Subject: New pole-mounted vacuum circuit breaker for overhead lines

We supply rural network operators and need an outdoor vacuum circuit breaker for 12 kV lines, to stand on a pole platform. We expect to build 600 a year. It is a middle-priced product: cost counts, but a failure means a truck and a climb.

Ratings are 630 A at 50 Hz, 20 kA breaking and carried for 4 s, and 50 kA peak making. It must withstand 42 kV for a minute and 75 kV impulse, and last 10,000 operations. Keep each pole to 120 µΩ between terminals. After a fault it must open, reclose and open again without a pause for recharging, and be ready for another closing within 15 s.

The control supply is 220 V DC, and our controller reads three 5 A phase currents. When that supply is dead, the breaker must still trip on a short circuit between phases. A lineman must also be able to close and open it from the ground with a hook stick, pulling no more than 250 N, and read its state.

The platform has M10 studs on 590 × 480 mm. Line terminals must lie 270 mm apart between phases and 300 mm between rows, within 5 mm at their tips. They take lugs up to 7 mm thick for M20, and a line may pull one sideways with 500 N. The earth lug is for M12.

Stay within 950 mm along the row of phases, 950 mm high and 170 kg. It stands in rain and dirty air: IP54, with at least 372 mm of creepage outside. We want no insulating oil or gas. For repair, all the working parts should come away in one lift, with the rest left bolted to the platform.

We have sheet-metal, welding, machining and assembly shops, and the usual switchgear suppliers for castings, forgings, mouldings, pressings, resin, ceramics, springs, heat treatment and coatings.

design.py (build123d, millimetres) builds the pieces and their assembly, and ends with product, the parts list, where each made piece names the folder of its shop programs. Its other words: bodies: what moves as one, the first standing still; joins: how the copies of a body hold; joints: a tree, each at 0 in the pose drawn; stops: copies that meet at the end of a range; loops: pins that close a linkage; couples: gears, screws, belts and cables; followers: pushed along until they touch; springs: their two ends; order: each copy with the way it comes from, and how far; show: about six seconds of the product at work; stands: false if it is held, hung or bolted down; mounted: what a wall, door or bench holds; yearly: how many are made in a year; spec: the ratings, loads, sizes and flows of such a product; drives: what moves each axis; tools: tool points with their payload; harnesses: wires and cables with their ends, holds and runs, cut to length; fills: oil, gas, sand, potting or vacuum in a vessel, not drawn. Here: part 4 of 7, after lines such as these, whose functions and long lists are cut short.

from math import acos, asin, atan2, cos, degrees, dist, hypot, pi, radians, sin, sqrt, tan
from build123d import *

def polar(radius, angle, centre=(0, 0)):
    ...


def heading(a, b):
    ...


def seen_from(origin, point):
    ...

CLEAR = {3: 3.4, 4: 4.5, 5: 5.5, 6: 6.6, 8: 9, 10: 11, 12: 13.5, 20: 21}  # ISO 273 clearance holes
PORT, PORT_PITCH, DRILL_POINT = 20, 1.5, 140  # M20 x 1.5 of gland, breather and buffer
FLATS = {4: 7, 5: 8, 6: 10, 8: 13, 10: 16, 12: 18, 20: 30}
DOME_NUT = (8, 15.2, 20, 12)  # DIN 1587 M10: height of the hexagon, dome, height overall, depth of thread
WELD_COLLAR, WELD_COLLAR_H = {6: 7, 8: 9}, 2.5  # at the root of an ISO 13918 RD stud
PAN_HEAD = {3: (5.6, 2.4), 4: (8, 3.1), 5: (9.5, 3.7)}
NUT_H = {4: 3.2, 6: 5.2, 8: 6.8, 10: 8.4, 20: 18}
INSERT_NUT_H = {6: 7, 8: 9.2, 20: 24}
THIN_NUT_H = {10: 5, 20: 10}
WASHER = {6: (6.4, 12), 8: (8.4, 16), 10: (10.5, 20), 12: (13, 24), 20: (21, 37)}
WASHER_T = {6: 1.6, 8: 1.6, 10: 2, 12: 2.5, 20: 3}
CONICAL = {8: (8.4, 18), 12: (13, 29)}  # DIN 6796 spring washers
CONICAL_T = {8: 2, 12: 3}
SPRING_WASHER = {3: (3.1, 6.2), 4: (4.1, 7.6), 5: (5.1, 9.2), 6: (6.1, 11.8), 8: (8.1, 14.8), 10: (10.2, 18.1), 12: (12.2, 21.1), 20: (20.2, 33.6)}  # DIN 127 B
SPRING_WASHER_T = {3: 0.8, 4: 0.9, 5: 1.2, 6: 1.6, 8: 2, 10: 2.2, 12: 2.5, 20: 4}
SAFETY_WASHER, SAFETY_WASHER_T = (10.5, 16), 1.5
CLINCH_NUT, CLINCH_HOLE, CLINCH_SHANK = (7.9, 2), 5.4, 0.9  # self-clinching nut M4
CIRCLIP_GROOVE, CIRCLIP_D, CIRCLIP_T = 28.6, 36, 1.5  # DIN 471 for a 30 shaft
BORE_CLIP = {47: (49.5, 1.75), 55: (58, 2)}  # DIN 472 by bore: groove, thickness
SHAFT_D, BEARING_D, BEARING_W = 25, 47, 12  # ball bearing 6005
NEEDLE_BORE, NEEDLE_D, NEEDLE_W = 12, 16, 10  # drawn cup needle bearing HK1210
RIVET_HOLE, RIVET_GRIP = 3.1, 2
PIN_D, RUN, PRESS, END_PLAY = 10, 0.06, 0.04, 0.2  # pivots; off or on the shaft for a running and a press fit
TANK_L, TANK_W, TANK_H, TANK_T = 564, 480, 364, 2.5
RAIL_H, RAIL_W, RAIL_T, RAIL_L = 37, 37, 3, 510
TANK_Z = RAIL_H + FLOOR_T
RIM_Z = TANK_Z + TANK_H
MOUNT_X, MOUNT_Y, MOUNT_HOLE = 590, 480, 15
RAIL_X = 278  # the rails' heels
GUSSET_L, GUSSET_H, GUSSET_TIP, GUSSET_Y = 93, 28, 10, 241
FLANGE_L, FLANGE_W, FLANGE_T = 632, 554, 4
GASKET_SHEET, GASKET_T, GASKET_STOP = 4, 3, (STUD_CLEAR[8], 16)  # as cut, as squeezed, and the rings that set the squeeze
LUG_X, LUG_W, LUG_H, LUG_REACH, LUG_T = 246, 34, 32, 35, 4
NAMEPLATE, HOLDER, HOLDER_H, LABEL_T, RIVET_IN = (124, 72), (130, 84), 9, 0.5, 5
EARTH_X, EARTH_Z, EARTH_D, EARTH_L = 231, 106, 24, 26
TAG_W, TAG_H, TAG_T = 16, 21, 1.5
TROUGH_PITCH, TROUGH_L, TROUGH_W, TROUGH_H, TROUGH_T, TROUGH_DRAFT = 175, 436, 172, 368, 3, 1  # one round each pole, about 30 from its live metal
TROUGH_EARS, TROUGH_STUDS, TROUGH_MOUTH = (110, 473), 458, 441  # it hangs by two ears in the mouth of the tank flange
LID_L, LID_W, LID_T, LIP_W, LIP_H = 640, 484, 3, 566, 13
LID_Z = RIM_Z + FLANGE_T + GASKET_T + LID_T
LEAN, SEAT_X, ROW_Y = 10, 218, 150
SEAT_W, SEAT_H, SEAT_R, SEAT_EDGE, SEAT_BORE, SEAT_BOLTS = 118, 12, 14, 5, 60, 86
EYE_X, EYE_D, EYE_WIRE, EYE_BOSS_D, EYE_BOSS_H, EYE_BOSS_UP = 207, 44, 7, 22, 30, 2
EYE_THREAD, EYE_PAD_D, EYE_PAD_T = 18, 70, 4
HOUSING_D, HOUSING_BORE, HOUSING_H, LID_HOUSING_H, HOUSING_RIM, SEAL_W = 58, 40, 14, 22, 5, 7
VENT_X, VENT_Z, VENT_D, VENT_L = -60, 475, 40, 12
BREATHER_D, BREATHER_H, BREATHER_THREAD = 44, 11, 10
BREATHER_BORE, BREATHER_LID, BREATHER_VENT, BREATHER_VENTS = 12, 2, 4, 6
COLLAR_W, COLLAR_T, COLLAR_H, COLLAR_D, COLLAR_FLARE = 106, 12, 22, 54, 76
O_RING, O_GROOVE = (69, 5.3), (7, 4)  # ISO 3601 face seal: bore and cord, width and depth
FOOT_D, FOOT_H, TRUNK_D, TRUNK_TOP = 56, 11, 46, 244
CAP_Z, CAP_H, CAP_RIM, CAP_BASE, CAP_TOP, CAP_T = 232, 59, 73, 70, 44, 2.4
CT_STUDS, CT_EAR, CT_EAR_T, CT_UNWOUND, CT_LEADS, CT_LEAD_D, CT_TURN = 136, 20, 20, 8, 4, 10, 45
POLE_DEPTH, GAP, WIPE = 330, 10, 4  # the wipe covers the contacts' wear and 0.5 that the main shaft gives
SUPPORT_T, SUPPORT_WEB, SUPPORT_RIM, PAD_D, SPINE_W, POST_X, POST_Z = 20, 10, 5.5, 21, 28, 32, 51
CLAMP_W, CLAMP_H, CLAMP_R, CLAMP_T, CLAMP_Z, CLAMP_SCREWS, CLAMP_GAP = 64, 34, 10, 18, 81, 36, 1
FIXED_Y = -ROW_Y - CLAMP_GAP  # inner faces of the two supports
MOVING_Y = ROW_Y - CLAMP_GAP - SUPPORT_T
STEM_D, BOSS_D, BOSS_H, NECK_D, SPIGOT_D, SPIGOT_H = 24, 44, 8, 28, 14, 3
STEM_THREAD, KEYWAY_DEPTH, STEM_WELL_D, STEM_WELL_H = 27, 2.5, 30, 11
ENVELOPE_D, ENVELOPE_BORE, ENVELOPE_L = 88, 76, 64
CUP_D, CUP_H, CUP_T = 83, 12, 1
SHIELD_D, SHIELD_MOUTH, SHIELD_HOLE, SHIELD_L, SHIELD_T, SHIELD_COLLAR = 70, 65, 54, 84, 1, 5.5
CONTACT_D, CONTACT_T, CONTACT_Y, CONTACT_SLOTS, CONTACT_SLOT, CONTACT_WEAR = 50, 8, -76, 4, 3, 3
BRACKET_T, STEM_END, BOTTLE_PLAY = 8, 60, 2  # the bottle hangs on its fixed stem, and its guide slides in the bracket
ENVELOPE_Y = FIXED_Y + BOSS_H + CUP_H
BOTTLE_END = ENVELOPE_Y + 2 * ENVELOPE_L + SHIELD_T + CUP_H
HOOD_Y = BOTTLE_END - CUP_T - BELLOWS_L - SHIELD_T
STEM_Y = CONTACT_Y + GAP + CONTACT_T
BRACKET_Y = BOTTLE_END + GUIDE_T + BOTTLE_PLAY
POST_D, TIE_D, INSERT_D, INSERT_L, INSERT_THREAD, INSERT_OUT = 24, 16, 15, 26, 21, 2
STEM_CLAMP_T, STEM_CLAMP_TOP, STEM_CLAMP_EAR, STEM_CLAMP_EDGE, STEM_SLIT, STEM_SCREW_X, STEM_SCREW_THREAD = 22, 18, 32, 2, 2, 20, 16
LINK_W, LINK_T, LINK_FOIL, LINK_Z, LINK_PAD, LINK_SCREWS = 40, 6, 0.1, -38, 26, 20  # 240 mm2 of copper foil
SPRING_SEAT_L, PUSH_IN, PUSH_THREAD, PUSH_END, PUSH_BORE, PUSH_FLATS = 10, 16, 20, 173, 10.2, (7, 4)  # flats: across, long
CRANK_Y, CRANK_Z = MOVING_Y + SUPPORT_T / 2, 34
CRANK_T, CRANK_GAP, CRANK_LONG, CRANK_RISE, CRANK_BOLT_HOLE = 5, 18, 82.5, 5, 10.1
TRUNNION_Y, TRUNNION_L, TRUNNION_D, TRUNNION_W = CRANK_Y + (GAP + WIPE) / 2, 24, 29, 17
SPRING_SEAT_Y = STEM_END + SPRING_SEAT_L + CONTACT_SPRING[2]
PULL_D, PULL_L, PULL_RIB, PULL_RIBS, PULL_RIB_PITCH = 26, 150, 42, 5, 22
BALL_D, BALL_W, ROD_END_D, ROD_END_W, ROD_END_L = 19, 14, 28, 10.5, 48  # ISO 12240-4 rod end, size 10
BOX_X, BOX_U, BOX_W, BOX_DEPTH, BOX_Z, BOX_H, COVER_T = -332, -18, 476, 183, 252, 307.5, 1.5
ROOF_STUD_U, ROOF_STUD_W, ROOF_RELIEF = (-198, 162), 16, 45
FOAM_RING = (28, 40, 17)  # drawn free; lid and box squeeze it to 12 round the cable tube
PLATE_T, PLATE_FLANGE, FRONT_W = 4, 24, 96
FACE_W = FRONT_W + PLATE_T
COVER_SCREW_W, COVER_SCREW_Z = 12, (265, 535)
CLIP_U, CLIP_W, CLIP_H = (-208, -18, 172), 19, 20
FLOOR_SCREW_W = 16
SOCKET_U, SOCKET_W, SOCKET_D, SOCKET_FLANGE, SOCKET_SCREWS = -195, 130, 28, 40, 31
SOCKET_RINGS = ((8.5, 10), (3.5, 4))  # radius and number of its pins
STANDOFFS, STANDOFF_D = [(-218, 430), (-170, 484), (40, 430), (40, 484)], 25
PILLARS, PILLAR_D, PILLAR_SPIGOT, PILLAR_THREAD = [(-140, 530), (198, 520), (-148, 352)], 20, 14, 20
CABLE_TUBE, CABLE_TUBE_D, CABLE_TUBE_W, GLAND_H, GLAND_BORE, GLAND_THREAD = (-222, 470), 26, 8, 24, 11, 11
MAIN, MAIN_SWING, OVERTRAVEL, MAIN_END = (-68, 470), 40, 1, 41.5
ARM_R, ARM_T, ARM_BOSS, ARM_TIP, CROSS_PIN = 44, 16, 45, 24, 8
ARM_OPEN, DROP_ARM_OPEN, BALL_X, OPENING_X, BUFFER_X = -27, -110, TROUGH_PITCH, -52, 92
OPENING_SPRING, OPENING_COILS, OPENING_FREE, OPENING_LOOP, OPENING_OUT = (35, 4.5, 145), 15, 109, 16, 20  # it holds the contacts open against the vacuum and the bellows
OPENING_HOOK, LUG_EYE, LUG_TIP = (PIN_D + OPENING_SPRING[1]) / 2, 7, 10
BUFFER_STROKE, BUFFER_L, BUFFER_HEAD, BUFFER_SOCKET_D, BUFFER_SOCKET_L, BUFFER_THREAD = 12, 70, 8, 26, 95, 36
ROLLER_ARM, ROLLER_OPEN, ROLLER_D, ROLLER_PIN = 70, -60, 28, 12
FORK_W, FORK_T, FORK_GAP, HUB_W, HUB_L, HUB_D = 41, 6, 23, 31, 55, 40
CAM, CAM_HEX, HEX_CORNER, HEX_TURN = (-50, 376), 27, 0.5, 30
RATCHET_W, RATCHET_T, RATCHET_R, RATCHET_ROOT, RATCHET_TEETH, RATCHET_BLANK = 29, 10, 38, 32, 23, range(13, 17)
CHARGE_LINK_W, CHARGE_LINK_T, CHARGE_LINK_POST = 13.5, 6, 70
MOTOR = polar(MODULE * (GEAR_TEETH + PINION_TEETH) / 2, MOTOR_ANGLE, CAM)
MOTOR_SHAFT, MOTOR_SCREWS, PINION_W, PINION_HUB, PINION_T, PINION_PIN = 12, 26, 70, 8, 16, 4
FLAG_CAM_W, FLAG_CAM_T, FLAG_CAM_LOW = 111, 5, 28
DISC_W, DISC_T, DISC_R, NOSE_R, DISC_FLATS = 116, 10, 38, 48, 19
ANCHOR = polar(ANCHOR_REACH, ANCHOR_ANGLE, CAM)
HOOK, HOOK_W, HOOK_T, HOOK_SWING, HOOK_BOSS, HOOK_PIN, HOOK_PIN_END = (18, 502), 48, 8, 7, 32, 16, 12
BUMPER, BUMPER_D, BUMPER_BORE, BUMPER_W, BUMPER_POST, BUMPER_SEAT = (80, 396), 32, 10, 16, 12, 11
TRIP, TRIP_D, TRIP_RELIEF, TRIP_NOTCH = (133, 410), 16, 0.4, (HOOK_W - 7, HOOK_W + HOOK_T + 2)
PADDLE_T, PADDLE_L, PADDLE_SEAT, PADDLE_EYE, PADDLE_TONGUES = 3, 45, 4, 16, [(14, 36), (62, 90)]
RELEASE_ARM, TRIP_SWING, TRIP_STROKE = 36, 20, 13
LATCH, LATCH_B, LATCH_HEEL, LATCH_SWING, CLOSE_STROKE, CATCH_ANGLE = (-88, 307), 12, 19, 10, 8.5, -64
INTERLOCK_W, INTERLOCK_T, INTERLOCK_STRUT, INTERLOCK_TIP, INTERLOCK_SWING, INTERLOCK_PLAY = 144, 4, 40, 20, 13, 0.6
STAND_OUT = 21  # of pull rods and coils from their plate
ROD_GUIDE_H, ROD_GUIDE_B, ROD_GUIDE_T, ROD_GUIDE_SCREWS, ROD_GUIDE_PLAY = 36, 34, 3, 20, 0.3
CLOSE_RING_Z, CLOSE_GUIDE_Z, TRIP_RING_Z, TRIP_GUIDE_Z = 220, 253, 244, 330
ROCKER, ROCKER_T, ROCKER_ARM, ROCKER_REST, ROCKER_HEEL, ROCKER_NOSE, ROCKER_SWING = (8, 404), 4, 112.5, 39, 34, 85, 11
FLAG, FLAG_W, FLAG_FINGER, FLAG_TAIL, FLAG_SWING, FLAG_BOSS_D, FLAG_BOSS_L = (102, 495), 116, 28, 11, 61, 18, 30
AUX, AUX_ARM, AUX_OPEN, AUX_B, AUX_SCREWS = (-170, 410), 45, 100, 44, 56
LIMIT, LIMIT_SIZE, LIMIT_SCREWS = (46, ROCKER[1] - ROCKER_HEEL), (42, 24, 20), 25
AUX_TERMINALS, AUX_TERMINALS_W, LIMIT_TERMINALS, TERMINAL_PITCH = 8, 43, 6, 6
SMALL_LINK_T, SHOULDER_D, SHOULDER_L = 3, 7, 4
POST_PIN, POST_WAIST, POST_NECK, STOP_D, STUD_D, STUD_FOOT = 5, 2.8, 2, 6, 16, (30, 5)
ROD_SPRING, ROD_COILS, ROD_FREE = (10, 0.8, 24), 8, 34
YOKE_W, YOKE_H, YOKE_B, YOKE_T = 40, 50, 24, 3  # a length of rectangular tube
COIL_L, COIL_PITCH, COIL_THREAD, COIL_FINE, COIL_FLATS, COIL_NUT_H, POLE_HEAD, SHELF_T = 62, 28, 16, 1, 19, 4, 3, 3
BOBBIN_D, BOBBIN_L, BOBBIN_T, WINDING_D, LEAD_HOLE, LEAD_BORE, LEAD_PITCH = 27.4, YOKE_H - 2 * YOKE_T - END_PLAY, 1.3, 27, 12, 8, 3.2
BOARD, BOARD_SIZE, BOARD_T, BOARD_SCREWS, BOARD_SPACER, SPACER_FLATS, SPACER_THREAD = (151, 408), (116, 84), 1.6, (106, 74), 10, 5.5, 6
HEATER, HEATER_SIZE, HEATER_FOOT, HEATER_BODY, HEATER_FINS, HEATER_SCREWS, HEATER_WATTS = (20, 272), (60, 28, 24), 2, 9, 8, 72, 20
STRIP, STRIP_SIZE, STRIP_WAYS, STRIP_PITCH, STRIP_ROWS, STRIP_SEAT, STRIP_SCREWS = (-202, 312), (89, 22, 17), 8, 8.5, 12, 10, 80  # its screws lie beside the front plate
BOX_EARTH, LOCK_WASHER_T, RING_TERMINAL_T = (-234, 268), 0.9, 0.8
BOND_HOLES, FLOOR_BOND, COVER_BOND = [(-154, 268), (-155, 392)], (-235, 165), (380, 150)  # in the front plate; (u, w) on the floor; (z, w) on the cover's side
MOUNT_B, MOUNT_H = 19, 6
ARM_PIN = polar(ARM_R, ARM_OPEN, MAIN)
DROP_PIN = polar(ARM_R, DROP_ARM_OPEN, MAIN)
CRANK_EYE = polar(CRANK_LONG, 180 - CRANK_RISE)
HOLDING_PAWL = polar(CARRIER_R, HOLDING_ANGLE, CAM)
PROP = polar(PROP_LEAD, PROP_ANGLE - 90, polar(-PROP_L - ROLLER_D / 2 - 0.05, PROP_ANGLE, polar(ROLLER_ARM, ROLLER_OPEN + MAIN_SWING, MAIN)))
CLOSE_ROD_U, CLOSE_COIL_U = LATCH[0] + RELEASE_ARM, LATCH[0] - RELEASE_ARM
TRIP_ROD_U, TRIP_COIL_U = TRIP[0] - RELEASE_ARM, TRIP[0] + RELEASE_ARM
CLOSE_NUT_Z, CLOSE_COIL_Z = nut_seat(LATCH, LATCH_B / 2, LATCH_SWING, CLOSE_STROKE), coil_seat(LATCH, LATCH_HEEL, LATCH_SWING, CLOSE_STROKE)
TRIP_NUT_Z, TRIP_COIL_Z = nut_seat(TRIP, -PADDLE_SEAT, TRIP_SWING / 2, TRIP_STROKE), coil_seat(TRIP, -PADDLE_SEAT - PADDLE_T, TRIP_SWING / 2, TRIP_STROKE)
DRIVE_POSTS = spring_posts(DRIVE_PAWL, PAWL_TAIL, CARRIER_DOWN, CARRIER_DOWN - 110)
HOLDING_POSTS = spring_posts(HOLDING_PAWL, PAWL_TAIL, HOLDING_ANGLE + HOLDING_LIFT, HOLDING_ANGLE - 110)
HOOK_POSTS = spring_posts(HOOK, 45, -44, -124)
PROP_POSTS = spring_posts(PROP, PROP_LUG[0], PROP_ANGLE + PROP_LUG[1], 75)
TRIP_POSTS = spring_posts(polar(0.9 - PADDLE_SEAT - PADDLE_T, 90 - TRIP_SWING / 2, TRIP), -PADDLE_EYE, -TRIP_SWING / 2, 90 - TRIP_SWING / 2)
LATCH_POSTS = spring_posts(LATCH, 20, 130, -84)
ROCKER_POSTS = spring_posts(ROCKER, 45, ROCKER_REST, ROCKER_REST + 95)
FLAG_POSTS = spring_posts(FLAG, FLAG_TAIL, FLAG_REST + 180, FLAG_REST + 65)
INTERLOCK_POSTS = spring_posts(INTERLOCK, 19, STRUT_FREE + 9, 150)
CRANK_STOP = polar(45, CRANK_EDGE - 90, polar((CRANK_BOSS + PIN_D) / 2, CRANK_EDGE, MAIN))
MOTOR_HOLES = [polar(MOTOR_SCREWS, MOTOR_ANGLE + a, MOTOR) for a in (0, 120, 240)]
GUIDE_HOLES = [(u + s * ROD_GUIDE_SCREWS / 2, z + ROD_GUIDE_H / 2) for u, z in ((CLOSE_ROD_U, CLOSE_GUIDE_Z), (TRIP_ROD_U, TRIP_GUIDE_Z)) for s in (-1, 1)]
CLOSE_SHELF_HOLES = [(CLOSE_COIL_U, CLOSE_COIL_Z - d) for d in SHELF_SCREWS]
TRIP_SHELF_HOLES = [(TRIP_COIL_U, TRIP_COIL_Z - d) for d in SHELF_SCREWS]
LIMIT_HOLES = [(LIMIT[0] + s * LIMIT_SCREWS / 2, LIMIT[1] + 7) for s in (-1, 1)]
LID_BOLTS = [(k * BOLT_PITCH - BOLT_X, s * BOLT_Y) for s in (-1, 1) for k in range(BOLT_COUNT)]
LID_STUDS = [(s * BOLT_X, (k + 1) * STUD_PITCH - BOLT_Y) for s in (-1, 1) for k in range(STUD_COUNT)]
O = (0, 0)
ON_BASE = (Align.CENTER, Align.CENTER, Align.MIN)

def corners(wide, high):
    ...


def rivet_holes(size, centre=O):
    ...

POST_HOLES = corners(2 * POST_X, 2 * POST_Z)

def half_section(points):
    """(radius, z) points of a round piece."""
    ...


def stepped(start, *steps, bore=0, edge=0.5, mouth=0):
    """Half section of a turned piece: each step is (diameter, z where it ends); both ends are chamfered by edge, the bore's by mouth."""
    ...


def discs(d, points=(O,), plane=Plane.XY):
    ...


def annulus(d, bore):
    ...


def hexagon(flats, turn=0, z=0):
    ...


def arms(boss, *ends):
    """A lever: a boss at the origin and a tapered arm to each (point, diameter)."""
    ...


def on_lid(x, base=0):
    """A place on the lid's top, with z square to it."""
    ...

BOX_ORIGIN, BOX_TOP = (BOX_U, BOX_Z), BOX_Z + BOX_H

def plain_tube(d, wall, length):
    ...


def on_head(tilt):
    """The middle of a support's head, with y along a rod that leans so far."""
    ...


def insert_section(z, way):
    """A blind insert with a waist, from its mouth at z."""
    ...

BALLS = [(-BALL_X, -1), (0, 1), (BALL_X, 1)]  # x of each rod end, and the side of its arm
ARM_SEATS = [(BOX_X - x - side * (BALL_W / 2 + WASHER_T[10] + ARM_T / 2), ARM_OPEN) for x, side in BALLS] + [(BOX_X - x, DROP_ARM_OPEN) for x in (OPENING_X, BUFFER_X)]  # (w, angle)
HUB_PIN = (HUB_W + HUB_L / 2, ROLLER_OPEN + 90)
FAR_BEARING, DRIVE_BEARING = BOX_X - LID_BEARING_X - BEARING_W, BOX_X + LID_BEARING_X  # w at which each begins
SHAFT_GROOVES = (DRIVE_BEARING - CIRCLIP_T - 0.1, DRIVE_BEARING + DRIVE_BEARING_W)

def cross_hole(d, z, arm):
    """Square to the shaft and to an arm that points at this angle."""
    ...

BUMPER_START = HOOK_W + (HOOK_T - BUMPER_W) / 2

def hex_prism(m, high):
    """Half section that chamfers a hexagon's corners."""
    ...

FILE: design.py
def make_pan_screw(m, length):
    head, high = PAN_HEAD[m]
    with BuildPart() as screw:
        revolve(half_section([(0, -length), (m / 2, -length), (m / 2, 0), (head / 2, 0), (head / 2, high, 0.6 * high), (0, high)]))
        with Locations(Pos(0, 0, high), Pos(0, 0, high) * Rot(0, 0, 90)):
            Box(m, m / 5, high, mode=Mode.SUBTRACT)
    return screw.part


def make_nut(m, high):
    with BuildPart() as nut:
        extrude(hexagon(FLATS[m]), high)
        revolve(hex_prism(m, high), mode=Mode.INTERSECT)
        Hole(m / 2)
    return nut.part


def make_dome_nut():
    flank, dome, high, deep = DOME_NUT
    with BuildPart() as nut:
        extrude(hexagon(FLATS[10]), flank)
        revolve(hex_prism(10, flank), mode=Mode.INTERSECT)
        revolve(half_section([(0, flank), (dome / 2, flank), (dome / 2, high, dome / 2 - 0.1), (0, high)]))
        extrude(discs(10), deep, mode=Mode.SUBTRACT)
    return nut.part


def make_insert_nut(m):
    with BuildPart() as nut:
        extrude(hexagon(FLATS[m]), NUT_H[m])
        revolve(hex_prism(m, NUT_H[m]), mode=Mode.INTERSECT)
        revolve(half_section([(0, NUT_H[m]), (0.47 * FLATS[m], NUT_H[m]), (0.4 * FLATS[m], INSERT_NUT_H[m]), (0, INSERT_NUT_H[m])]))
        Hole(m / 2)
    return nut.part


def make_clinch_nut():
    with BuildPart() as nut:
        extrude(discs(CLINCH_NUT[0]), CLINCH_NUT[1])
        extrude(discs(CLINCH_HOLE), -CLINCH_SHANK)
        Hole(4 / 2)
    return nut.part


def make_flange_nut():
    with BuildPart() as nut:
        extrude(discs(11.8), 1)
        extrude(hexagon(FLATS[5]), 6)
        Hole(5 / 2)
    return nut.part


def flat_ring(bore, outside, thick):
    return plain_tube(outside, (outside - bore) / 2, thick)


def make_washer(m):
    return flat_ring(*WASHER[m], WASHER_T[m])


def make_spring_washer(m):
    """A split ring, pressed flat."""
    (bore, outside), thick = SPRING_WASHER[m], SPRING_WASHER_T[m]
    with BuildPart() as washer:
        with BuildSketch():
            add(annulus(outside, bore))
            Rectangle(outside, thick / 2, align=(Align.MIN, Align.MIN), mode=Mode.SUBTRACT)
        extrude(amount=thick)
    return washer.part


def make_conical_washer(m):
    """Pressed flat by its bolt."""
    return flat_ring(*CONICAL[m], CONICAL_T[m])


def make_lock_nut(m, flats, high):
    with BuildPart() as nut:
        extrude(hexagon(flats), high)
        Hole(m / 2)
    return nut.part


def make_toothed_washer():
    with BuildPart() as washer:
        extrude(annulus(8, 4.3), LOCK_WASHER_T)
        with PolarLocations(4, 8):
            Box(2, 1, LOCK_WASHER_T, align=ON_BASE, mode=Mode.SUBTRACT)
    return washer.part


def make_slotted_pin(d, length):
    with BuildPart() as pin:
        revolve(stepped(0, (d, length), bore=0.6 * d, edge=d / 10))
        Box(d, d / 10, length, align=(Align.MIN, Align.CENTER, Align.MIN), mode=Mode.SUBTRACT)
    return pin.part


def make_grooved_pin(d, length):
    with BuildPart() as pin:
        revolve(stepped(0, (d, length)))
        with PolarLocations(d / 2, 3):
            Box(d / 8, d / 12, length / 2, align=ON_BASE, mode=Mode.SUBTRACT)
    return pin.part


def make_dowel(d, length):
    with BuildPart() as pin:
        revolve(stepped(0, (d, length), edge=d / 10))
    return pin.part


def make_threaded_rod(m, length):
    with BuildPart() as rod:
        revolve(stepped(-length, (m, 0), edge=0.6))
    return rod.part


def make_weld_stud(m, length):
    with BuildPart() as stud:
        extrude(discs(m), -length)
        chamfer(stud.edges().group_by(Axis.Z)[0], 0.6)
        if m in WELD_COLLAR:
            extrude(discs(WELD_COLLAR[m]), -WELD_COLLAR_H)
    return stud.part


def make_spring_post(length):
    """Its free end, with the neck, is at z = 0."""
    with BuildPart() as post:
        revolve(stepped(-length, (POST_PIN, -POST_NECK - 0.9), (POST_WAIST, 0.9 - POST_NECK), (POST_PIN, 0), edge=0.2))
    return post.part


def make_rivet():
    with BuildPart() as rivet:
        revolve(half_section([(0, 1.8), (2.6, 1.8, 1.7), (2.6, 0), (1.5, 0), (1.5, -RIVET_GRIP), (2.6, -RIVET_GRIP), (2.6, -RIVET_GRIP - 1.8, 1.7), (0, -RIVET_GRIP - 1.8)]))
    return rivet.part


def make_clip(bore, outside, thick, mouth):
    with BuildPart() as clip:
        extrude(annulus(outside, bore), thick)
        Box(outside, mouth, thick, align=(Align.MIN, Align.CENTER, Align.MIN), mode=Mode.SUBTRACT)
    return clip.part


def make_bore_clip(d):
    floor, thick = BORE_CLIP[d]
    return make_clip(floor - 8, floor, thick, 12)


def make_shoulder_screw():
    with BuildPart() as screw:
        revolve(stepped(-6, (5, 0), (SHOULDER_D, SHOULDER_L), (11, SHOULDER_L + 2.7)))
        with Locations((0, 0, SHOULDER_L + 2.7)):
            Box(11, 1.2, 2.6, mode=Mode.SUBTRACT)
    return screw.part


def make_flanged_bush(bore, flange, length):
    with BuildPart() as bush:
        revolve(stepped(flange - length, (bore + 4, 0), (bore + 8, flange), bore=bore, edge=0.3))
    return bush.part


def make_needle_bearing():
    with BuildPart() as bearing:
        revolve(stepped(-NEEDLE_W / 2, (NEEDLE_D + PRESS, NEEDLE_W / 2), bore=NEEDLE_BORE, mouth=0.5))
    return bearing.part


def make_insert():
    with BuildPart() as insert:
        revolve(insert_section(0, 1))
        Hole(10 / 2, INSERT_THREAD)
    return insert.part


def make_eye_bolt():
    with BuildPart() as eye:
        revolve(stepped(-15, (10, 0), (20, 5), edge=1))
        with Locations(Pos(0, 0, EYE_D / 2 + 0.5) * Rot(90, 0, 0)):
            Torus((EYE_D - EYE_WIRE) / 2, EYE_WIRE / 2)
    return eye.part


def make_breather():
    """Air passes from the bore to the vents round its head."""
    with BuildPart() as breather:
        revolve(stepped(-BREATHER_THREAD, (PORT, 0), (BREATHER_D, BREATHER_H), edge=1.5))
        with BuildSketch(Plane.XY.offset(-BREATHER_THREAD)):
            Circle(BREATHER_BORE / 2)
        extrude(amount=BREATHER_THREAD + BREATHER_H - BREATHER_LID, mode=Mode.SUBTRACT)
        with Locations((0, 0, BREATHER_H / 2)), PolarLocations(BREATHER_D / 2, BREATHER_VENTS):
            Cylinder(BREATHER_VENT / 2, BREATHER_D - 2 * BREATHER_VENT, rotation=(0, 90, 0), mode=Mode.SUBTRACT)
    return breather.part


def make_gland():
    with BuildPart() as gland:
        revolve(stepped(-8, (20, 8), (23, GLAND_H), edge=1))
        extrude(hexagon(24), 4)
        extrude(hexagon(24, z=8), 8)
        Hole(GLAND_BORE / 2)
    return gland.part


def make_o_ring(bore, cord):
    with BuildPart() as ring:
        Torus((bore + cord) / 2, cord / 2)
    return ring.part


def make_grommet(bore, hole, panel):
    with BuildPart() as grommet:
        revolve(stepped(-2, (hole + 2.4, 0), (hole, panel), (hole + 2.4, panel + 2), bore=bore))
    return grommet.part


def make_board_spacer():
    with BuildPart() as spacer:
        extrude(hexagon(SPACER_FLATS), BOARD_SPACER)
        extrude(discs(3), -SPACER_THREAD)
        with Locations((0, 0, BOARD_SPACER)):
            Hole(3 / 2, SPACER_THREAD)
    return spacer.part


def make_box_heater():
    """A ceramic element in a finned aluminium body; it limits its own temperature."""
    long, wide, high = HEATER_SIZE
    with BuildPart() as heater:
        Box(HEATER_SCREWS + 12, wide, HEATER_FOOT, align=ON_BASE)
        Box(long, wide, HEATER_BODY, align=ON_BASE)
        with GridLocations((long - 2) / (HEATER_FINS - 1), 0, HEATER_FINS, 1):
            Box(2, wide, high, align=ON_BASE)
        with GridLocations(HEATER_SCREWS, 0, 2, 1):
            Hole(CLEAR[4] / 2)
    return heater.part


def make_tie_mount():
    """The bundle lies along x, on the bridge."""
    with BuildPart() as mount:
        Box(MOUNT_B, MOUNT_B, 2, align=ON_BASE)
        Box(10, 5, MOUNT_H, align=ON_BASE)
        with Locations((0, 0, 2)):
            Box(5, 5, 2, align=ON_BASE, mode=Mode.SUBTRACT)
    return mount.part


def make_rod_end():
    with BuildPart() as end:
        Cylinder(ROD_END_D / 2, ROD_END_W)
        extrude(discs(10, plane=Plane.YZ), ROD_END_L)
        Sphere(BALL_D / 2 + 0.05, mode=Mode.SUBTRACT)
    return end.part


def make_rod_end_ball():
    with BuildPart() as ball:
        Sphere(BALL_D / 2)
        Box(BALL_D + 1, BALL_D + 1, BALL_W, mode=Mode.INTERSECT)
        Hole(10.05 / 2)
    return ball.part


def make_buffer_body():
    with BuildPart() as body:
        revolve(stepped(-BUFFER_L, (20, 0), edge=1))
        Hole(6.1 / 2, 3 * BUFFER_STROKE)
    return body.part


def make_buffer_plunger():
    with BuildPart() as plunger:
        revolve(stepped(1 - 3 * BUFFER_STROKE, (6, 0), (17, BUFFER_HEAD)))
    return plunger.part


def make_motor_case():
    """A worm gearmotor, its can along -x."""
    can = Plane((-22, 24, 29), z_dir=(-1, 0, 0))
    with BuildPart() as case:
        revolve(stepped(0, (66, 42), edge=2))
        extrude(discs(26, plane=can), -36)
        extrude(discs(54, plane=can.offset(8)), 88)
        extrude(discs(36, plane=can), 102)
        Hole(MOTOR_SHAFT / 2 + 0.05, 30)
        with Locations(*[seen_from(MOTOR, p) for p in MOTOR_HOLES]):
            Hole(5 / 2, 10)
    return case.part


def make_motor_shaft():
    with BuildPart() as shaft:
        revolve(stepped(0, (MOTOR_SHAFT, FACE_W + 29.9 - PINION_W)))
        extrude(cross_hole(4, PINION_HUB / 2, 0), MOTOR_SHAFT, both=True, mode=Mode.SUBTRACT)
    return shaft.part


def terminal_well():
    """The room above a sunk, slotted terminal screw."""
    with BuildPart() as well:
        extrude(discs(4.6), -2)
        Box(4, 0.8, 6)
    return well.part


AUX_TOP = FORK_W + 2 * FORK_T + FORK_GAP - PLATE_T


def make_aux_case():
    well = terminal_well()
    with BuildPart() as case:
        with BuildSketch():
            RectangleRounded(AUX_B, AUX_B, 8)
        extrude(amount=AUX_TOP - 8)
        Box(AUX_SCREWS + 12, 20, 4, align=ON_BASE)
        with GridLocations(AUX_SCREWS, 0, 2, 1):
            Hole(CLEAR[4] / 2)
        with Locations((0, 0, AUX_TOP)):
            Hole(8.1 / 2, 50)
        with Locations(Pos(-AUX_B / 2, 11 - AUX_B / 2, AUX_TERMINALS_W - PLATE_T) * Rot(0, -90, 0)), GridLocations(TERMINAL_PITCH, 0, AUX_TERMINALS, 1):
            add(well, mode=Mode.SUBTRACT)
    return case.part


def make_aux_rotor():
    with BuildPart() as rotor:
        extrude(discs(8), -49.9)
        extrude(arms(18, ((AUX_ARM, 0), 14)), -5)
        with Locations((AUX_ARM, 0)):
            Hole(5 / 2)
    return rotor.part


LIMIT_AXIS = Plane((-LIMIT_SIZE[0] / 2, 0, FLAG_CAM_W + ROCKER_T / 2 - FACE_W), z_dir=(1, 0, 0))

def make_limit_case():
    well = terminal_well()
    with BuildPart() as case:
        Box(*LIMIT_SIZE, align=ON_BASE)
        extrude(discs(5.1, plane=LIMIT_AXIS), 17, mode=Mode.SUBTRACT)
        with Locations(*[seen_from(LIMIT, p) for p in LIMIT_HOLES]):
            Hole(CLEAR[4] / 2)
        with Locations((TERMINAL_PITCH / 2, 5 - LIMIT_SIZE[1] / 2, LIMIT_SIZE[2])), GridLocations(TERMINAL_PITCH, 0, LIMIT_TERMINALS, 1):
            add(well, mode=Mode.SUBTRACT)
    return case.part


def make_limit_plunger():
    with BuildPart() as plunger:
        revolve(stepped(-9.9, (10, -7.9), (5, 10), edge=0.3))
    return plunger.part


def make_terminal_strip():
    long, wide, high = STRIP_SIZE
    with BuildPart() as strip:
        Box(long, wide, 4, align=ON_BASE)
        Box(STRIP_WAYS * STRIP_PITCH + 2, wide, high, align=ON_BASE)
        with Locations((0, 0, STRIP_SEAT)), GridLocations(STRIP_PITCH, 0, STRIP_WAYS, 1):
            Box(7, wide, high, align=ON_BASE, mode=Mode.SUBTRACT)
            with GridLocations(0, STRIP_ROWS, 1, 2):
                Cylinder(1.5, 2, align=ON_BASE)
                with Locations((0, 0, 1)):
                    Cylinder(2.8, 2.4, align=ON_BASE)
        with GridLocations(STRIP_SCREWS, 0, 2, 1):
            Hole(CLEAR[4] / 2)
    return strip.part


def make_control_socket():
    """Its flange lies on the floor's inside at z = 0; the mouth looks to -z."""
    with BuildPart() as socket:
        revolve(stepped(-20, (SOCKET_D, 16), edge=1))
        with BuildSketch():
            RectangleRounded(SOCKET_FLANGE, SOCKET_FLANGE, 4)
        extrude(amount=4)
        with Locations((0, 0, -20)):
            Hole(SOCKET_D / 2 - 2, 14)
        with Locations((0, 0, -16)):
            for radius, count in SOCKET_RINGS:
                with PolarLocations(radius, count):
                    Cylinder(0.75, 10, align=ON_BASE)
        with GridLocations(SOCKET_SCREWS, SOCKET_SCREWS, 2, 2):
            Hole(3 / 2)
    return socket.part


# ================================================================ places
FLIP = Rot(180, 0, 0)
MECHANISM = Plane((BOX_X, 0, 0), x_dir=(0, -1, 0), z_dir=(-1, 0, 0)).location
SEATS = [on_lid(x) for x in (-SEAT_X, 0, SEAT_X)]
TILTS = (-LEAN, 0, LEAN)
POLES = [seat * Pos(0, 0, CLAMP_Z - POLE_DEPTH) * Rot(0, -tilt, 0) * Pos(0, 0, -CLAMP_Z) for seat, tilt in zip(SEATS, TILTS)]
FIXED_SUPPORTS, MOVING_SUPPORTS = ([f"Left {name.lower()}", name, f"Right {name.lower()}"] for name in ("Fixed support", "Moving support"))
BUSHINGS = [seat * Rot(0, 0, turn) * Pos(0, -ROW_Y) for seat in SEATS for turn in (0, 180)]  # inlet, outlet
CTS = [seat * Pos(0, ROW_Y, -LID_T) * Rot(0, 0, CT_TURN) for seat in SEATS]
CT_EARS = [seat * Pos(s * CT_STUDS / 2, ROW_Y, -LID_T) for seat in SEATS for s in (-1, 1)]
TROUGH_SEATS = [Pos(k * TROUGH_PITCH, s * TROUGH_STUDS / 2, RIM_Z + FLANGE_T) for k in (-1, 0, 1) for s in (-1, 1)]
FLANGE_HOLES = [b * Pos(x, y, SEAT_H + COLLAR_T) for b in BUSHINGS for x, y in corners(SEAT_BOLTS, SEAT_BOLTS)]
WALL_Z = TANK_Z + TANK_H / 2


def mech(point, w, turn=0):
    return MECHANISM * Pos(*point, w) * Rot(0, 0, turn)


def wall(turn, out, along=0, z=WALL_Z):
    """On an upright face, z outward: turn 0 is the front, 90 the right end."""
    return Rot(0, 0, turn) * Pos(along, -out, z) * Rot(90, 0, 0)


def axial(y, point=O):
    """In a pole, z along the interrupter."""
    return Plane((0, y, 0), x_dir=(-1, 0, 0), z_dir=(0, 1, 0)).location * Pos(*point)


def across(x, point):
    """In a pole, z along the bell crank's pins."""
    return Plane.YZ.offset(x).location * Pos(*point)


def in_poles(*places):
    return [pole * place for pole in POLES for place in places]


def along_arm(point, w, way, start=0):
    """In the box, z lying in the plane of the plates."""
    return mech(polar(start, way, point), w, way) * Rot(0, 90, 0)


def hook_on(point, w, way, beyond):
    """A spring that leads this way from a pin; the crown of its hook lies so far beyond the pin's centre."""
    return along_arm(point, w, way, -beyond) * Rot(0, 0, 90)


def between_posts(posts, w, size):
    return hook_on(posts[1], w, heading(posts[1], posts[0]), (POST_WAIST + size[1]) / 2)


STEM_SCREW = axial(STEM_END - STEM_CLAMP_T / 2, (STEM_SCREW_X, STEM_CLAMP_TOP)) * Rot(-90, 0, 0)
ROD_CLAMPS = [pole * axial(s * ROW_Y + CLAMP_GAP) * on_head(tilt) for pole, tilt in zip(POLES, TILTS) for s in (-1, 1)]
CLAMP_SEATS = [clamp * Pos(s * CLAMP_SCREWS / 2, 0, CLAMP_T) for clamp in ROD_CLAMPS for s in (-1, 1)]
CRANK_PIVOT = (CRANK_Y, CRANK_Z)
CRANK_BOLT = (CRANK_Y + CRANK_EYE[0], CRANK_Z + CRANK_EYE[1])
LOWER_BALLS = in_poles(across(0, CRANK_BOLT))
UPPER_BALLS = [across(x, (-ARM_PIN[0], ARM_PIN[1])) * Rot(90 - 90 * side, 0, 0) for x, side in BALLS]


def toward(a, b):
    """At one ball of a pull rod, x toward the other."""
    way = (b.position - a.position).normalized()
    return Plane(a.position, x_dir=way, z_dir=Vector(1, 0, 0) - way * way.X).location


PULL_RODS = [toward(a, b) * Pos(((b.position - a.position).length - PULL_L) / 2, 0) * Rot(0, 90, 0) for a, b in zip(LOWER_BALLS, UPPER_BALLS)]
BUFFER_U = DROP_PIN[0] - ARM_TIP / 2 - BUFFER_HEAD
LID_BACK_U = LID_T - LID_W / 2
PAWL_POST_W, HOOK_POST_W, TRIP_POST_W = RATCHET_W + 16, HOOK_W + 16, FACE_W - 16  # free ends of the spring posts
LATCH_POST_W, ROCKER_POST_W, FLAG_POST_W, LEVER_POST_W = DISC_W + 18, FLAG_CAM_W + 16, FLAG_W + 16, CHARGE_LINK_W + 16
INTERLOCK_POST_W, PROP_POST_W = INTERLOCK_W + INTERLOCK_T - 16, HOOK_W + HOOK_T - 16
RETURN_SPRINGS = [(DRIVE_POSTS, PAWL_POST_W - POST_NECK), (HOLDING_POSTS, PAWL_POST_W - POST_NECK), (HOOK_POSTS, HOOK_POST_W - POST_NECK),
                  (TRIP_POSTS, TRIP_POST_W + POST_NECK), (LATCH_POSTS, LATCH_POST_W - POST_NECK), (ROCKER_POSTS, ROCKER_POST_W - POST_NECK), (FLAG_POSTS, FLAG_POST_W - POST_NECK),
                  (INTERLOCK_POSTS, INTERLOCK_POST_W + POST_NECK), (PROP_POSTS, PROP_POST_W + POST_NECK)]
PULLS = [(CLOSE_ROD_U, FACE_W + STAND_OUT, CLOSE_GUIDE_Z + ROD_GUIDE_T, CLOSE_NUT_Z), (TRIP_ROD_U, FRONT_W - STAND_OUT, TRIP_GUIDE_Z + ROD_GUIDE_T, TRIP_NUT_Z)]
THIMBLES = [along_arm((u, z), w, 90, ROD_SPRING[2]) for u, w, z, _ in PULLS]
SHELF_SEATS = [mech(p, 0) * FLIP for p in TRIP_SHELF_HOLES] + [mech(p, FRONT_W) * FLIP for p in CLOSE_SHELF_HOLES]
GUIDE_SEATS = [mech(p, FRONT_W) * FLIP for p in GUIDE_HOLES[:2]] + [mech(p, FACE_W) for p in GUIDE_HOLES[2:]]
PROP_SEAT = mech(PROP, HOOK_W + HOOK_T + END_PLAY) * FLIP
CLOSING_COIL = along_arm((CLOSE_COIL_U, CLOSE_COIL_Z), FACE_W + STAND_OUT, 90)
RELEASES = [along_arm((TRIP_COIL_U, TRIP_COIL_Z), PLATE_T + STAND_OUT + k * COIL_PITCH, 90) for k in range(3)]
SOLENOIDS = [CLOSING_COIL, *RELEASES]
BOBBINS = [coil * Pos(0, 0, YOKE_T - YOKE_H + BOBBIN_L / 2) for coil in SOLENOIDS]
BEARINGS = [mech(MAIN, FAR_BEARING), mech(CAM, PLATE_T + HOUSING_H - BEARING_W), mech(MAIN, FRONT_W), mech(CAM, FRONT_W)]
FORK_FACE = FORK_W + 2 * FORK_T + FORK_GAP
PADDLE = mech(TRIP, 0, -TRIP_SWING / 2) * Plane.XZ.offset(PADDLE_SEAT).location
SOCKET = along_arm((SOCKET_U, BOX_Z), SOCKET_W, 90)
BREATHER = wall(180, LID_W / 2 + VENT_L, VENT_X, VENT_Z)
ROOF_STUDS = [along_arm((u, BOX_TOP), ROOF_STUD_W, 90) for u in ROOF_STUD_U]
EARTH_SEATS = [mech(BOX_EARTH, PLATE_T), *[mech(p, FACE_W) for p in BOND_HOLES]]
BOND_SEATS = [along_arm((FLOOR_BOND[0], BOX_Z), FLOOR_BOND[1], 90), along_arm((BOX_U - BOX_W / 2 + COVER_T, COVER_BOND[0]), COVER_BOND[1], 0)]
COVER_SEATS = [along_arm((BOX_U, z), COVER_SCREW_W, way, BOX_W / 2) for way in (0, 180) for z in COVER_SCREW_Z] + [along_arm((u, BOX_Z), FLOOR_SCREW_W, -90, COVER_T) for u in CLIP_U]
RING_LIES = 188
EARTH_FACE = TANK_W / 2 + EARTH_L
SQUEEZE = GASKET_SHEET - GASKET_T
TERMINAL_Z = TRUNK_TOP + 6 + THIN_NUT_H[20] + WASHER_T[20]  # the line's lug goes in here: DIN 46235, hole 21, up to 7 thick under the cap

PLACES = {
    # tank
    "Tank floor": [Pos(0, 0, RAIL_H)],
    "Tank side": [wall(turn, TANK_W / 2 - TANK_T) for turn in (0, 180)],
    "Tank end": [wall(turn, TANK_L / 2 - TANK_T) for turn in (90, 270)],
    "Tank flange": [Pos(0, 0, RIM_Z)],
    "Base rail": [Rot(0, 0, turn) * Pos(RAIL_X, 0) for turn in (0, 180)],
    "Gusset": [Rot(0, 0, turn) * Pos(RAIL_X, s * GUSSET_Y, RAIL_H) for turn in (0, 180) for s in (-1, 1)],
    "Sling lug": [Rot(0, 0, turn) * Pos(s * LUG_X, -TANK_W / 2, RIM_Z) for turn in (0, 180) for s in (-1, 1)],
    "Nameplate holder": [wall(0, TANK_W / 2)],
    "Nameplate": [wall(0, TANK_W / 2 + HOLDER_H)],
    "Nameplate rivet": [wall(0, TANK_W / 2 + HOLDER_H + LABEL_T) * Pos(*p) for p in rivet_holes(NAMEPLATE)],
    "Earth boss": [wall(0, TANK_W / 2, EARTH_X, EARTH_Z)],
    "Earth washer": [wall(0, EARTH_FACE + out, EARTH_X, EARTH_Z) for out in (0, WASHER_T[12] + TAG_T)],
    "Earth tag": [wall(0, EARTH_FACE + WASHER_T[12], EARTH_X, EARTH_Z)],
    "Earth bolt": [wall(0, EARTH_FACE + 2 * WASHER_T[12] + TAG_T, EARTH_X, EARTH_Z)],
    "Mounting stud": [Pos(*p, 40) for p in corners(MOUNT_X, MOUNT_Y)],
    "Mounting washer": [Pos(*p, RAIL_T) for p in corners(MOUNT_X, MOUNT_Y)],
    "Mounting nut": [Pos(*p, RAIL_T + WASHER_T[10]) for p in corners(MOUNT_X, MOUNT_Y)],
    "Phase trough": [Pos(k * TROUGH_PITCH, 0, RIM_Z + FLANGE_T + TROUGH_T - TROUGH_H) for k in (-1, 0, 1)],
    "Trough stud": [seat * FLIP for seat in TROUGH_SEATS],
    "Trough washer": [seat * Pos(0, 0, TROUGH_T) for seat in TROUGH_SEATS],
    "Trough nut": [seat * Pos(0, 0, TROUGH_T + WASHER_T[6]) for seat in TROUGH_SEATS],
    "Lid gasket": [Pos(0, 0, RIM_Z + FLANGE_T - SQUEEZE / 2)],
    "Gasket stop": [Pos(*p, RIM_Z + FLANGE_T) for p in LID_BOLTS + LID_STUDS],
    # lid
    "Lid flange": [Pos(0, 0, LID_Z)],
    "Lid top": [Pos(0, 0, LID_Z)],
    "Lid front": [wall(0, LID_W / 2 - LID_T, z=LID_Z)],
    "Lid back": [wall(180, LID_W / 2 - LID_T, z=LID_Z)],
    "Lid bolt": [Pos(*p, LID_Z + WASHER_T[8]) for p in LID_BOLTS],
    "Lid bolt washer": [Pos(*p, LID_Z) for p in LID_BOLTS],
    "Lid stud": [Pos(*p, LID_Z - LID_T) for p in LID_STUDS],
    "Lid nut washer": [Pos(*p, RIM_Z) * FLIP for p in LID_BOLTS + LID_STUDS],
    "Lid spring washer": [Pos(*p, RIM_Z - WASHER_T[8]) * FLIP for p in LID_BOLTS + LID_STUDS],
    "Lid nut": [Pos(*p, RIM_Z - WASHER_T[8] - SPRING_WASHER_T[8]) * FLIP for p in LID_BOLTS + LID_STUDS],
    "Bushing seat": BUSHINGS,
    "Eye boss": [on_lid(s * EYE_X) * Pos(0, 0, EYE_BOSS_UP) for s in (-1, 1)],
    "Eye pad": [on_lid(s * EYE_X) * Pos(0, 0, -LID_T - EYE_PAD_T) for s in (-1, 1)],
    "Lifting eye": [on_lid(s * EYE_X) * Pos(0, 0, EYE_BOSS_UP) for s in (-1, 1)],
    "Vent boss": [wall(180, LID_W / 2, VENT_X, VENT_Z)],
    "Breather": [BREATHER],
    "Standoff": [mech(p, 0) * FLIP for p in STANDOFFS],
    "Cable tube": [mech(CABLE_TUBE, CABLE_TUBE_W)],
    "Foam ring": [mech(CABLE_TUBE, (BOX_X + LID_L / 2 - FOAM_RING[2]) / 2)],
    "Cable gland": [mech(CABLE_TUBE, CABLE_TUBE_W)],
    "Lid bearing housing": [mech(MAIN, BOX_X - LID_L / 2 + LID_T)],
    "Drive bearing housing": [mech(MAIN, BOX_X + LID_L / 2 - LID_T) * FLIP],
    "Spring lug": [mech((LID_BACK_U, DROP_PIN[1]), BOX_X - OPENING_X + ARM_T / 2 + OPENING_OUT) * Rot(90, 0, 0)],
    "Buffer socket": [along_arm((LID_BACK_U, DROP_PIN[1]), BOX_X - BUFFER_X, 0)],
    # bushings and current transformers
    "Conductor rod": BUSHINGS,
    "Bushing core": BUSHINGS,
    "Bushing sheds": BUSHINGS,
    "Bushing flange": [b * Pos(0, 0, SEAT_H) for b in BUSHINGS],
    "Bushing O-ring": [b * Pos(0, 0, SEAT_H + O_GROOVE[1] / 2) for b in BUSHINGS],
    "Flange washer": FLANGE_HOLES,
    "Flange spring washer": [hole * Pos(0, 0, WASHER_T[8]) for hole in FLANGE_HOLES],
    "Flange bolt": [hole * Pos(0, 0, WASHER_T[8] + SPRING_WASHER_T[8]) for hole in FLANGE_HOLES],
    "Terminal nut": [b * Pos(0, 0, TERMINAL_Z + up) for b in BUSHINGS for up in (-WASHER_T[20] - THIN_NUT_H[20], WASHER_T[20] + SPRING_WASHER_T[20])],
    "Terminal washer": [b * Pos(0, 0, TERMINAL_Z + up) for b in BUSHINGS for up in (-WASHER_T[20], 0)],
    "Terminal spring washer": [b * Pos(0, 0, TERMINAL_Z + WASHER_T[20]) for b in BUSHINGS],
    "Red cap": [b * Pos(0, 0, CAP_Z) for b in BUSHINGS[:2]],
    "Green cap": [b * Pos(0, 0, CAP_Z) for b in BUSHINGS[2:4]],
    "Yellow cap": [b * Pos(0, 0, CAP_Z) for b in BUSHINGS[4:]],
    "CT core": CTS,
    "CT winding": CTS,
    "CT casting": CTS,
    "CT stud": CT_EARS,
    "CT washer": [ear * Pos(0, 0, -CT_EAR_T) * FLIP for ear in CT_EARS],
    "CT nut": [ear * Pos(0, 0, -CT_EAR_T - WASHER_T[8]) * FLIP for ear in CT_EARS],
    # interrupters
    "Fixed stem": in_poles(axial(FIXED_Y)),
    "Moving stem": in_poles(axial(STEM_Y)),
    "Fixed contact": in_poles(axial(CONTACT_Y) * FLIP),
    "Contact": in_poles(axial(CONTACT_Y + GAP)),
    "End cup": in_poles(axial(FIXED_Y + BOSS_H), axial(BOTTLE_END) * FLIP),
    "Envelope": in_poles(axial(ENVELOPE_Y), axial(ENVELOPE_Y + ENVELOPE_L + SHIELD_T)),
    "Shield ring": in_poles(axial(ENVELOPE_Y + ENVELOPE_L)),
    "Arc shield": in_poles(axial(ENVELOPE_Y + ENVELOPE_L + (SHIELD_T - SHIELD_L) / 2)),
    "End shield": in_poles(axial(FIXED_Y + BOSS_H + CUP_T), axial(BOTTLE_END - CUP_T) * FLIP),
    "Getter": in_poles(axial(FIXED_Y + BOSS_H + CUP_T + SHIELD_T)),
    "Bellows shield": in_poles(axial(HOOD_Y)),
    "Bellows": in_poles(axial(HOOD_Y + SHIELD_T)),
    "Stem guide": in_poles(axial(BOTTLE_END)),
    # poles
    **{name: [pole * axial(FIXED_Y)] for name, pole in zip(FIXED_SUPPORTS, POLES)},
    **{name: [pole * axial(MOVING_Y)] for name, pole in zip(MOVING_SUPPORTS, POLES)},
    "Stem washer": in_poles(axial(FIXED_Y - SUPPORT_T + STEM_WELL_H) * FLIP),
    "Stem bolt": in_poles(axial(FIXED_Y - SUPPORT_T + STEM_WELL_H - CONICAL_T[12]) * FLIP),
    "Insulating post": in_poles(*[axial(FIXED_Y, p) for p in POST_HOLES]),
    "Post insert": in_poles(*[place for p in POST_HOLES for place in (axial(FIXED_Y, p), axial(BRACKET_Y, p) * FLIP)]),
    "Post washer": in_poles(*[axial(FIXED_Y - SUPPORT_T, p) * FLIP for p in POST_HOLES], *[axial(MOVING_Y + SUPPORT_T, p) for p in POST_HOLES]),
    "Post bolt": in_poles(*[axial(FIXED_Y - SUPPORT_T - SAFETY_WASHER_T, p) * FLIP for p in POST_HOLES], *[axial(MOVING_Y + SUPPORT_T + SAFETY_WASHER_T, p) for p in POST_HOLES]),
    "Pole bracket": in_poles(axial(BRACKET_Y)),
    "Tie pillar": in_poles(*[axial(BRACKET_Y + BRACKET_T, p) for p in POST_HOLES]),
    "Rod clamp": ROD_CLAMPS,
    "Rod clamp washer": CLAMP_SEATS,
    "Rod clamp bolt": [seat * Pos(0, 0, CONICAL_T[8]) for seat in CLAMP_SEATS],
    "Stem clamp": in_poles(axial(STEM_END)),
    "Stem clamp washer": in_poles(STEM_SCREW),
    "Stem clamp screw": in_poles(STEM_SCREW * Pos(0, 0, CONICAL_T[8])),
    "Flexible link": in_poles(axial(STEM_END, (0, LINK_Z))),
    "Link washer": in_poles(*[face * Pos(s * LINK_SCREWS / 2, 0, LINK_T) for face in (axial(STEM_END, (0, LINK_Z)), axial(MOVING_Y, (0, LINK_Z)) * FLIP) for s in (-1, 1)]),
    "Link bolt": in_poles(*[face * Pos(s * LINK_SCREWS / 2, 0, LINK_T + CONICAL_T[8]) for face in (axial(STEM_END, (0, LINK_Z)), axial(MOVING_Y, (0, LINK_Z)) * FLIP) for s in (-1, 1)]),
    "Push rod": in_poles(axial(STEM_END)),
    "Push rod nut": in_poles(axial(STEM_END)),
    "Spring plate": in_poles(axial(STEM_END + SPRING_SEAT_L) * FLIP),
    "Spring seat": in_poles(axial(SPRING_SEAT_Y)),
    "Contact spring": in_poles(axial(STEM_END + SPRING_SEAT_L)),
    "Trunnion": in_poles(across(0, (TRUNNION_Y, 0))),
    "Wipe nut": in_poles(axial(TRUNNION_Y + TRUNNION_L / 2) * Rot(0, 0, 90)),
    "Dome nut": in_poles(axial(TRUNNION_Y + TRUNNION_L / 2 + THIN_NUT_H[10]) * Rot(0, 0, 90)),
    "Bell crank": in_poles(across(-CRANK_GAP / 2 - CRANK_T, CRANK_PIVOT), across(CRANK_GAP / 2, CRANK_PIVOT)),
    "Crank pivot": in_poles(across(0, CRANK_PIVOT)),
    "Crank bolt": in_poles(across(-CRANK_GAP / 2 - CRANK_T, CRANK_BOLT) * FLIP),
    "Crank washer": in_poles(across(-CRANK_GAP / 2, CRANK_BOLT), across(BALL_W / 2, CRANK_BOLT)),
    "Crank nut": in_poles(across(CRANK_GAP / 2 + CRANK_T, CRANK_BOLT)),
    "Pull rod": PULL_RODS,
    "Pull rod insert": [rod * end for rod in PULL_RODS for end in (Pos(), Pos(0, 0, PULL_L) * FLIP)],
    "Rod end nut": [rod * end for rod in PULL_RODS for end in (FLIP, Pos(0, 0, PULL_L))],
    "Rod end": [place for a, b in zip(LOWER_BALLS, UPPER_BALLS) for place in (toward(a, b), toward(b, a))],
    "Rod end ball": [ball for pair in zip(LOWER_BALLS, UPPER_BALLS) for ball in pair],
    "Arm bolt": [ball * Pos(0, 0, -BALL_W / 2) * FLIP for ball in UPPER_BALLS],
    "Arm washer": [ball * Pos(0, 0, BALL_W / 2) for ball in UPPER_BALLS],
    "Arm nut": [ball * Pos(0, 0, BALL_W / 2 + WASHER_T[10] + ARM_T) for ball in UPPER_BALLS],
    # main shaft
    "Main shaft": [mech(MAIN, 0)],
    "Position spindle": [mech(MAIN, 0)],

    "Shaft arm": [mech(MAIN, w, turn) for w, turn in ARM_SEATS],
    "Cross pin": [along_arm(MAIN, w, turn + 90, -ARM_BOSS / 2) for w, turn in ARM_SEATS],
    "Hub pin": [along_arm(MAIN, HUB_PIN[0], HUB_PIN[1] + 90, -HUB_D / 2)],
    "Bearing outer ring": BEARINGS,
    "Bearing inner ring": BEARINGS,
    "Drive bearing outer ring": [mech(MAIN, DRIVE_BEARING)],
    "Drive bearing inner ring": [mech(MAIN, DRIVE_BEARING)],
    "Bore circlip": [mech(MAIN, FAR_BEARING + BEARING_W, 90)],
    "Drive bore circlip": [mech(MAIN, DRIVE_BEARING, 90) * FLIP],
    "Shaft seal": [mech(MAIN, PLATE_T - 1 - SEAL_W)],
    "Circlip": [mech(MAIN, w, 90) for w in (DRIVE_BEARING - CIRCLIP_T, SHAFT_GROOVES[1])],
    "Spring pin": [mech(DROP_PIN, BOX_X - OPENING_X + ARM_T / 2, 90)],
    "Spring pin nut": [mech(DROP_PIN, BOX_X - OPENING_X - ARM_T / 2, 90) * FLIP],
    "Opening spring": [hook_on(DROP_PIN, BOX_X - OPENING_X + ARM_T / 2 + OPENING_OUT, 180, OPENING_HOOK)],
    "Buffer body": [along_arm((BUFFER_U, DROP_PIN[1]), BOX_X - BUFFER_X, 0)],
    "Buffer plunger": [along_arm((BUFFER_U, DROP_PIN[1]), BOX_X - BUFFER_X, 0)],
    "Buffer nut": [along_arm((LID_BACK_U + BUFFER_SOCKET_L, DROP_PIN[1]), BOX_X - BUFFER_X, 0)],
    "Crank hub": [mech(MAIN, HUB_W)],
    "Crank plate": [mech(MAIN, FORK_W), mech(MAIN, FORK_FACE - FORK_T)],
    "Roller": [mech(polar(ROLLER_ARM, ROLLER_OPEN, MAIN), FORK_W + FORK_T + END_PLAY)],
    "Roller pin": [mech(polar(ROLLER_ARM, ROLLER_OPEN, MAIN), FORK_W)],
    "Crank stop": [mech(CRANK_STOP, FACE_W) * FLIP],
    # mechanism frame
    "Back plate": [mech(BOX_ORIGIN, 0)],
    "Standoff bolt": [mech(p, PLATE_T + SPRING_WASHER_T[10]) for p in STANDOFFS],
    "Standoff washer": [mech(p, PLATE_T) for p in STANDOFFS],
    "Front plate": [mech(CAM, FRONT_W)],
    "Bearing housing": [mech(p, FRONT_W + HOUSING_H) * FLIP for p in (MAIN, CAM)],
    "Cam bearing housing": [mech(CAM, PLATE_T)],
    "Frame pillar": [mech(p, PLATE_T) for p in PILLARS],
    "Anchor pillar": [mech(ANCHOR, PLATE_T)],
    "Anchor nut washer": [mech(ANCHOR, FACE_W)],
    "Anchor nut": [mech(ANCHOR, FACE_W + WASHER_T[20])],
    "Pillar bolt": [mech(p, FACE_W) for p in PILLARS],
    "Latch pin": [mech(HOOK, PLATE_T)],
    "Latch spacer": [mech(HOOK, HOOK_W + HOOK_T + END_PLAY)],
    "Bumper post": [mech(BUMPER, 0)],
    "Bumper": [mech(BUMPER, BUMPER_START)],
    "Pawl stud": [mech(HOLDING_PAWL, PLATE_T)],
    "Latch stud": [mech(LATCH, FACE_W)],
    "Rocker stud": [mech(ROCKER, FACE_W)],
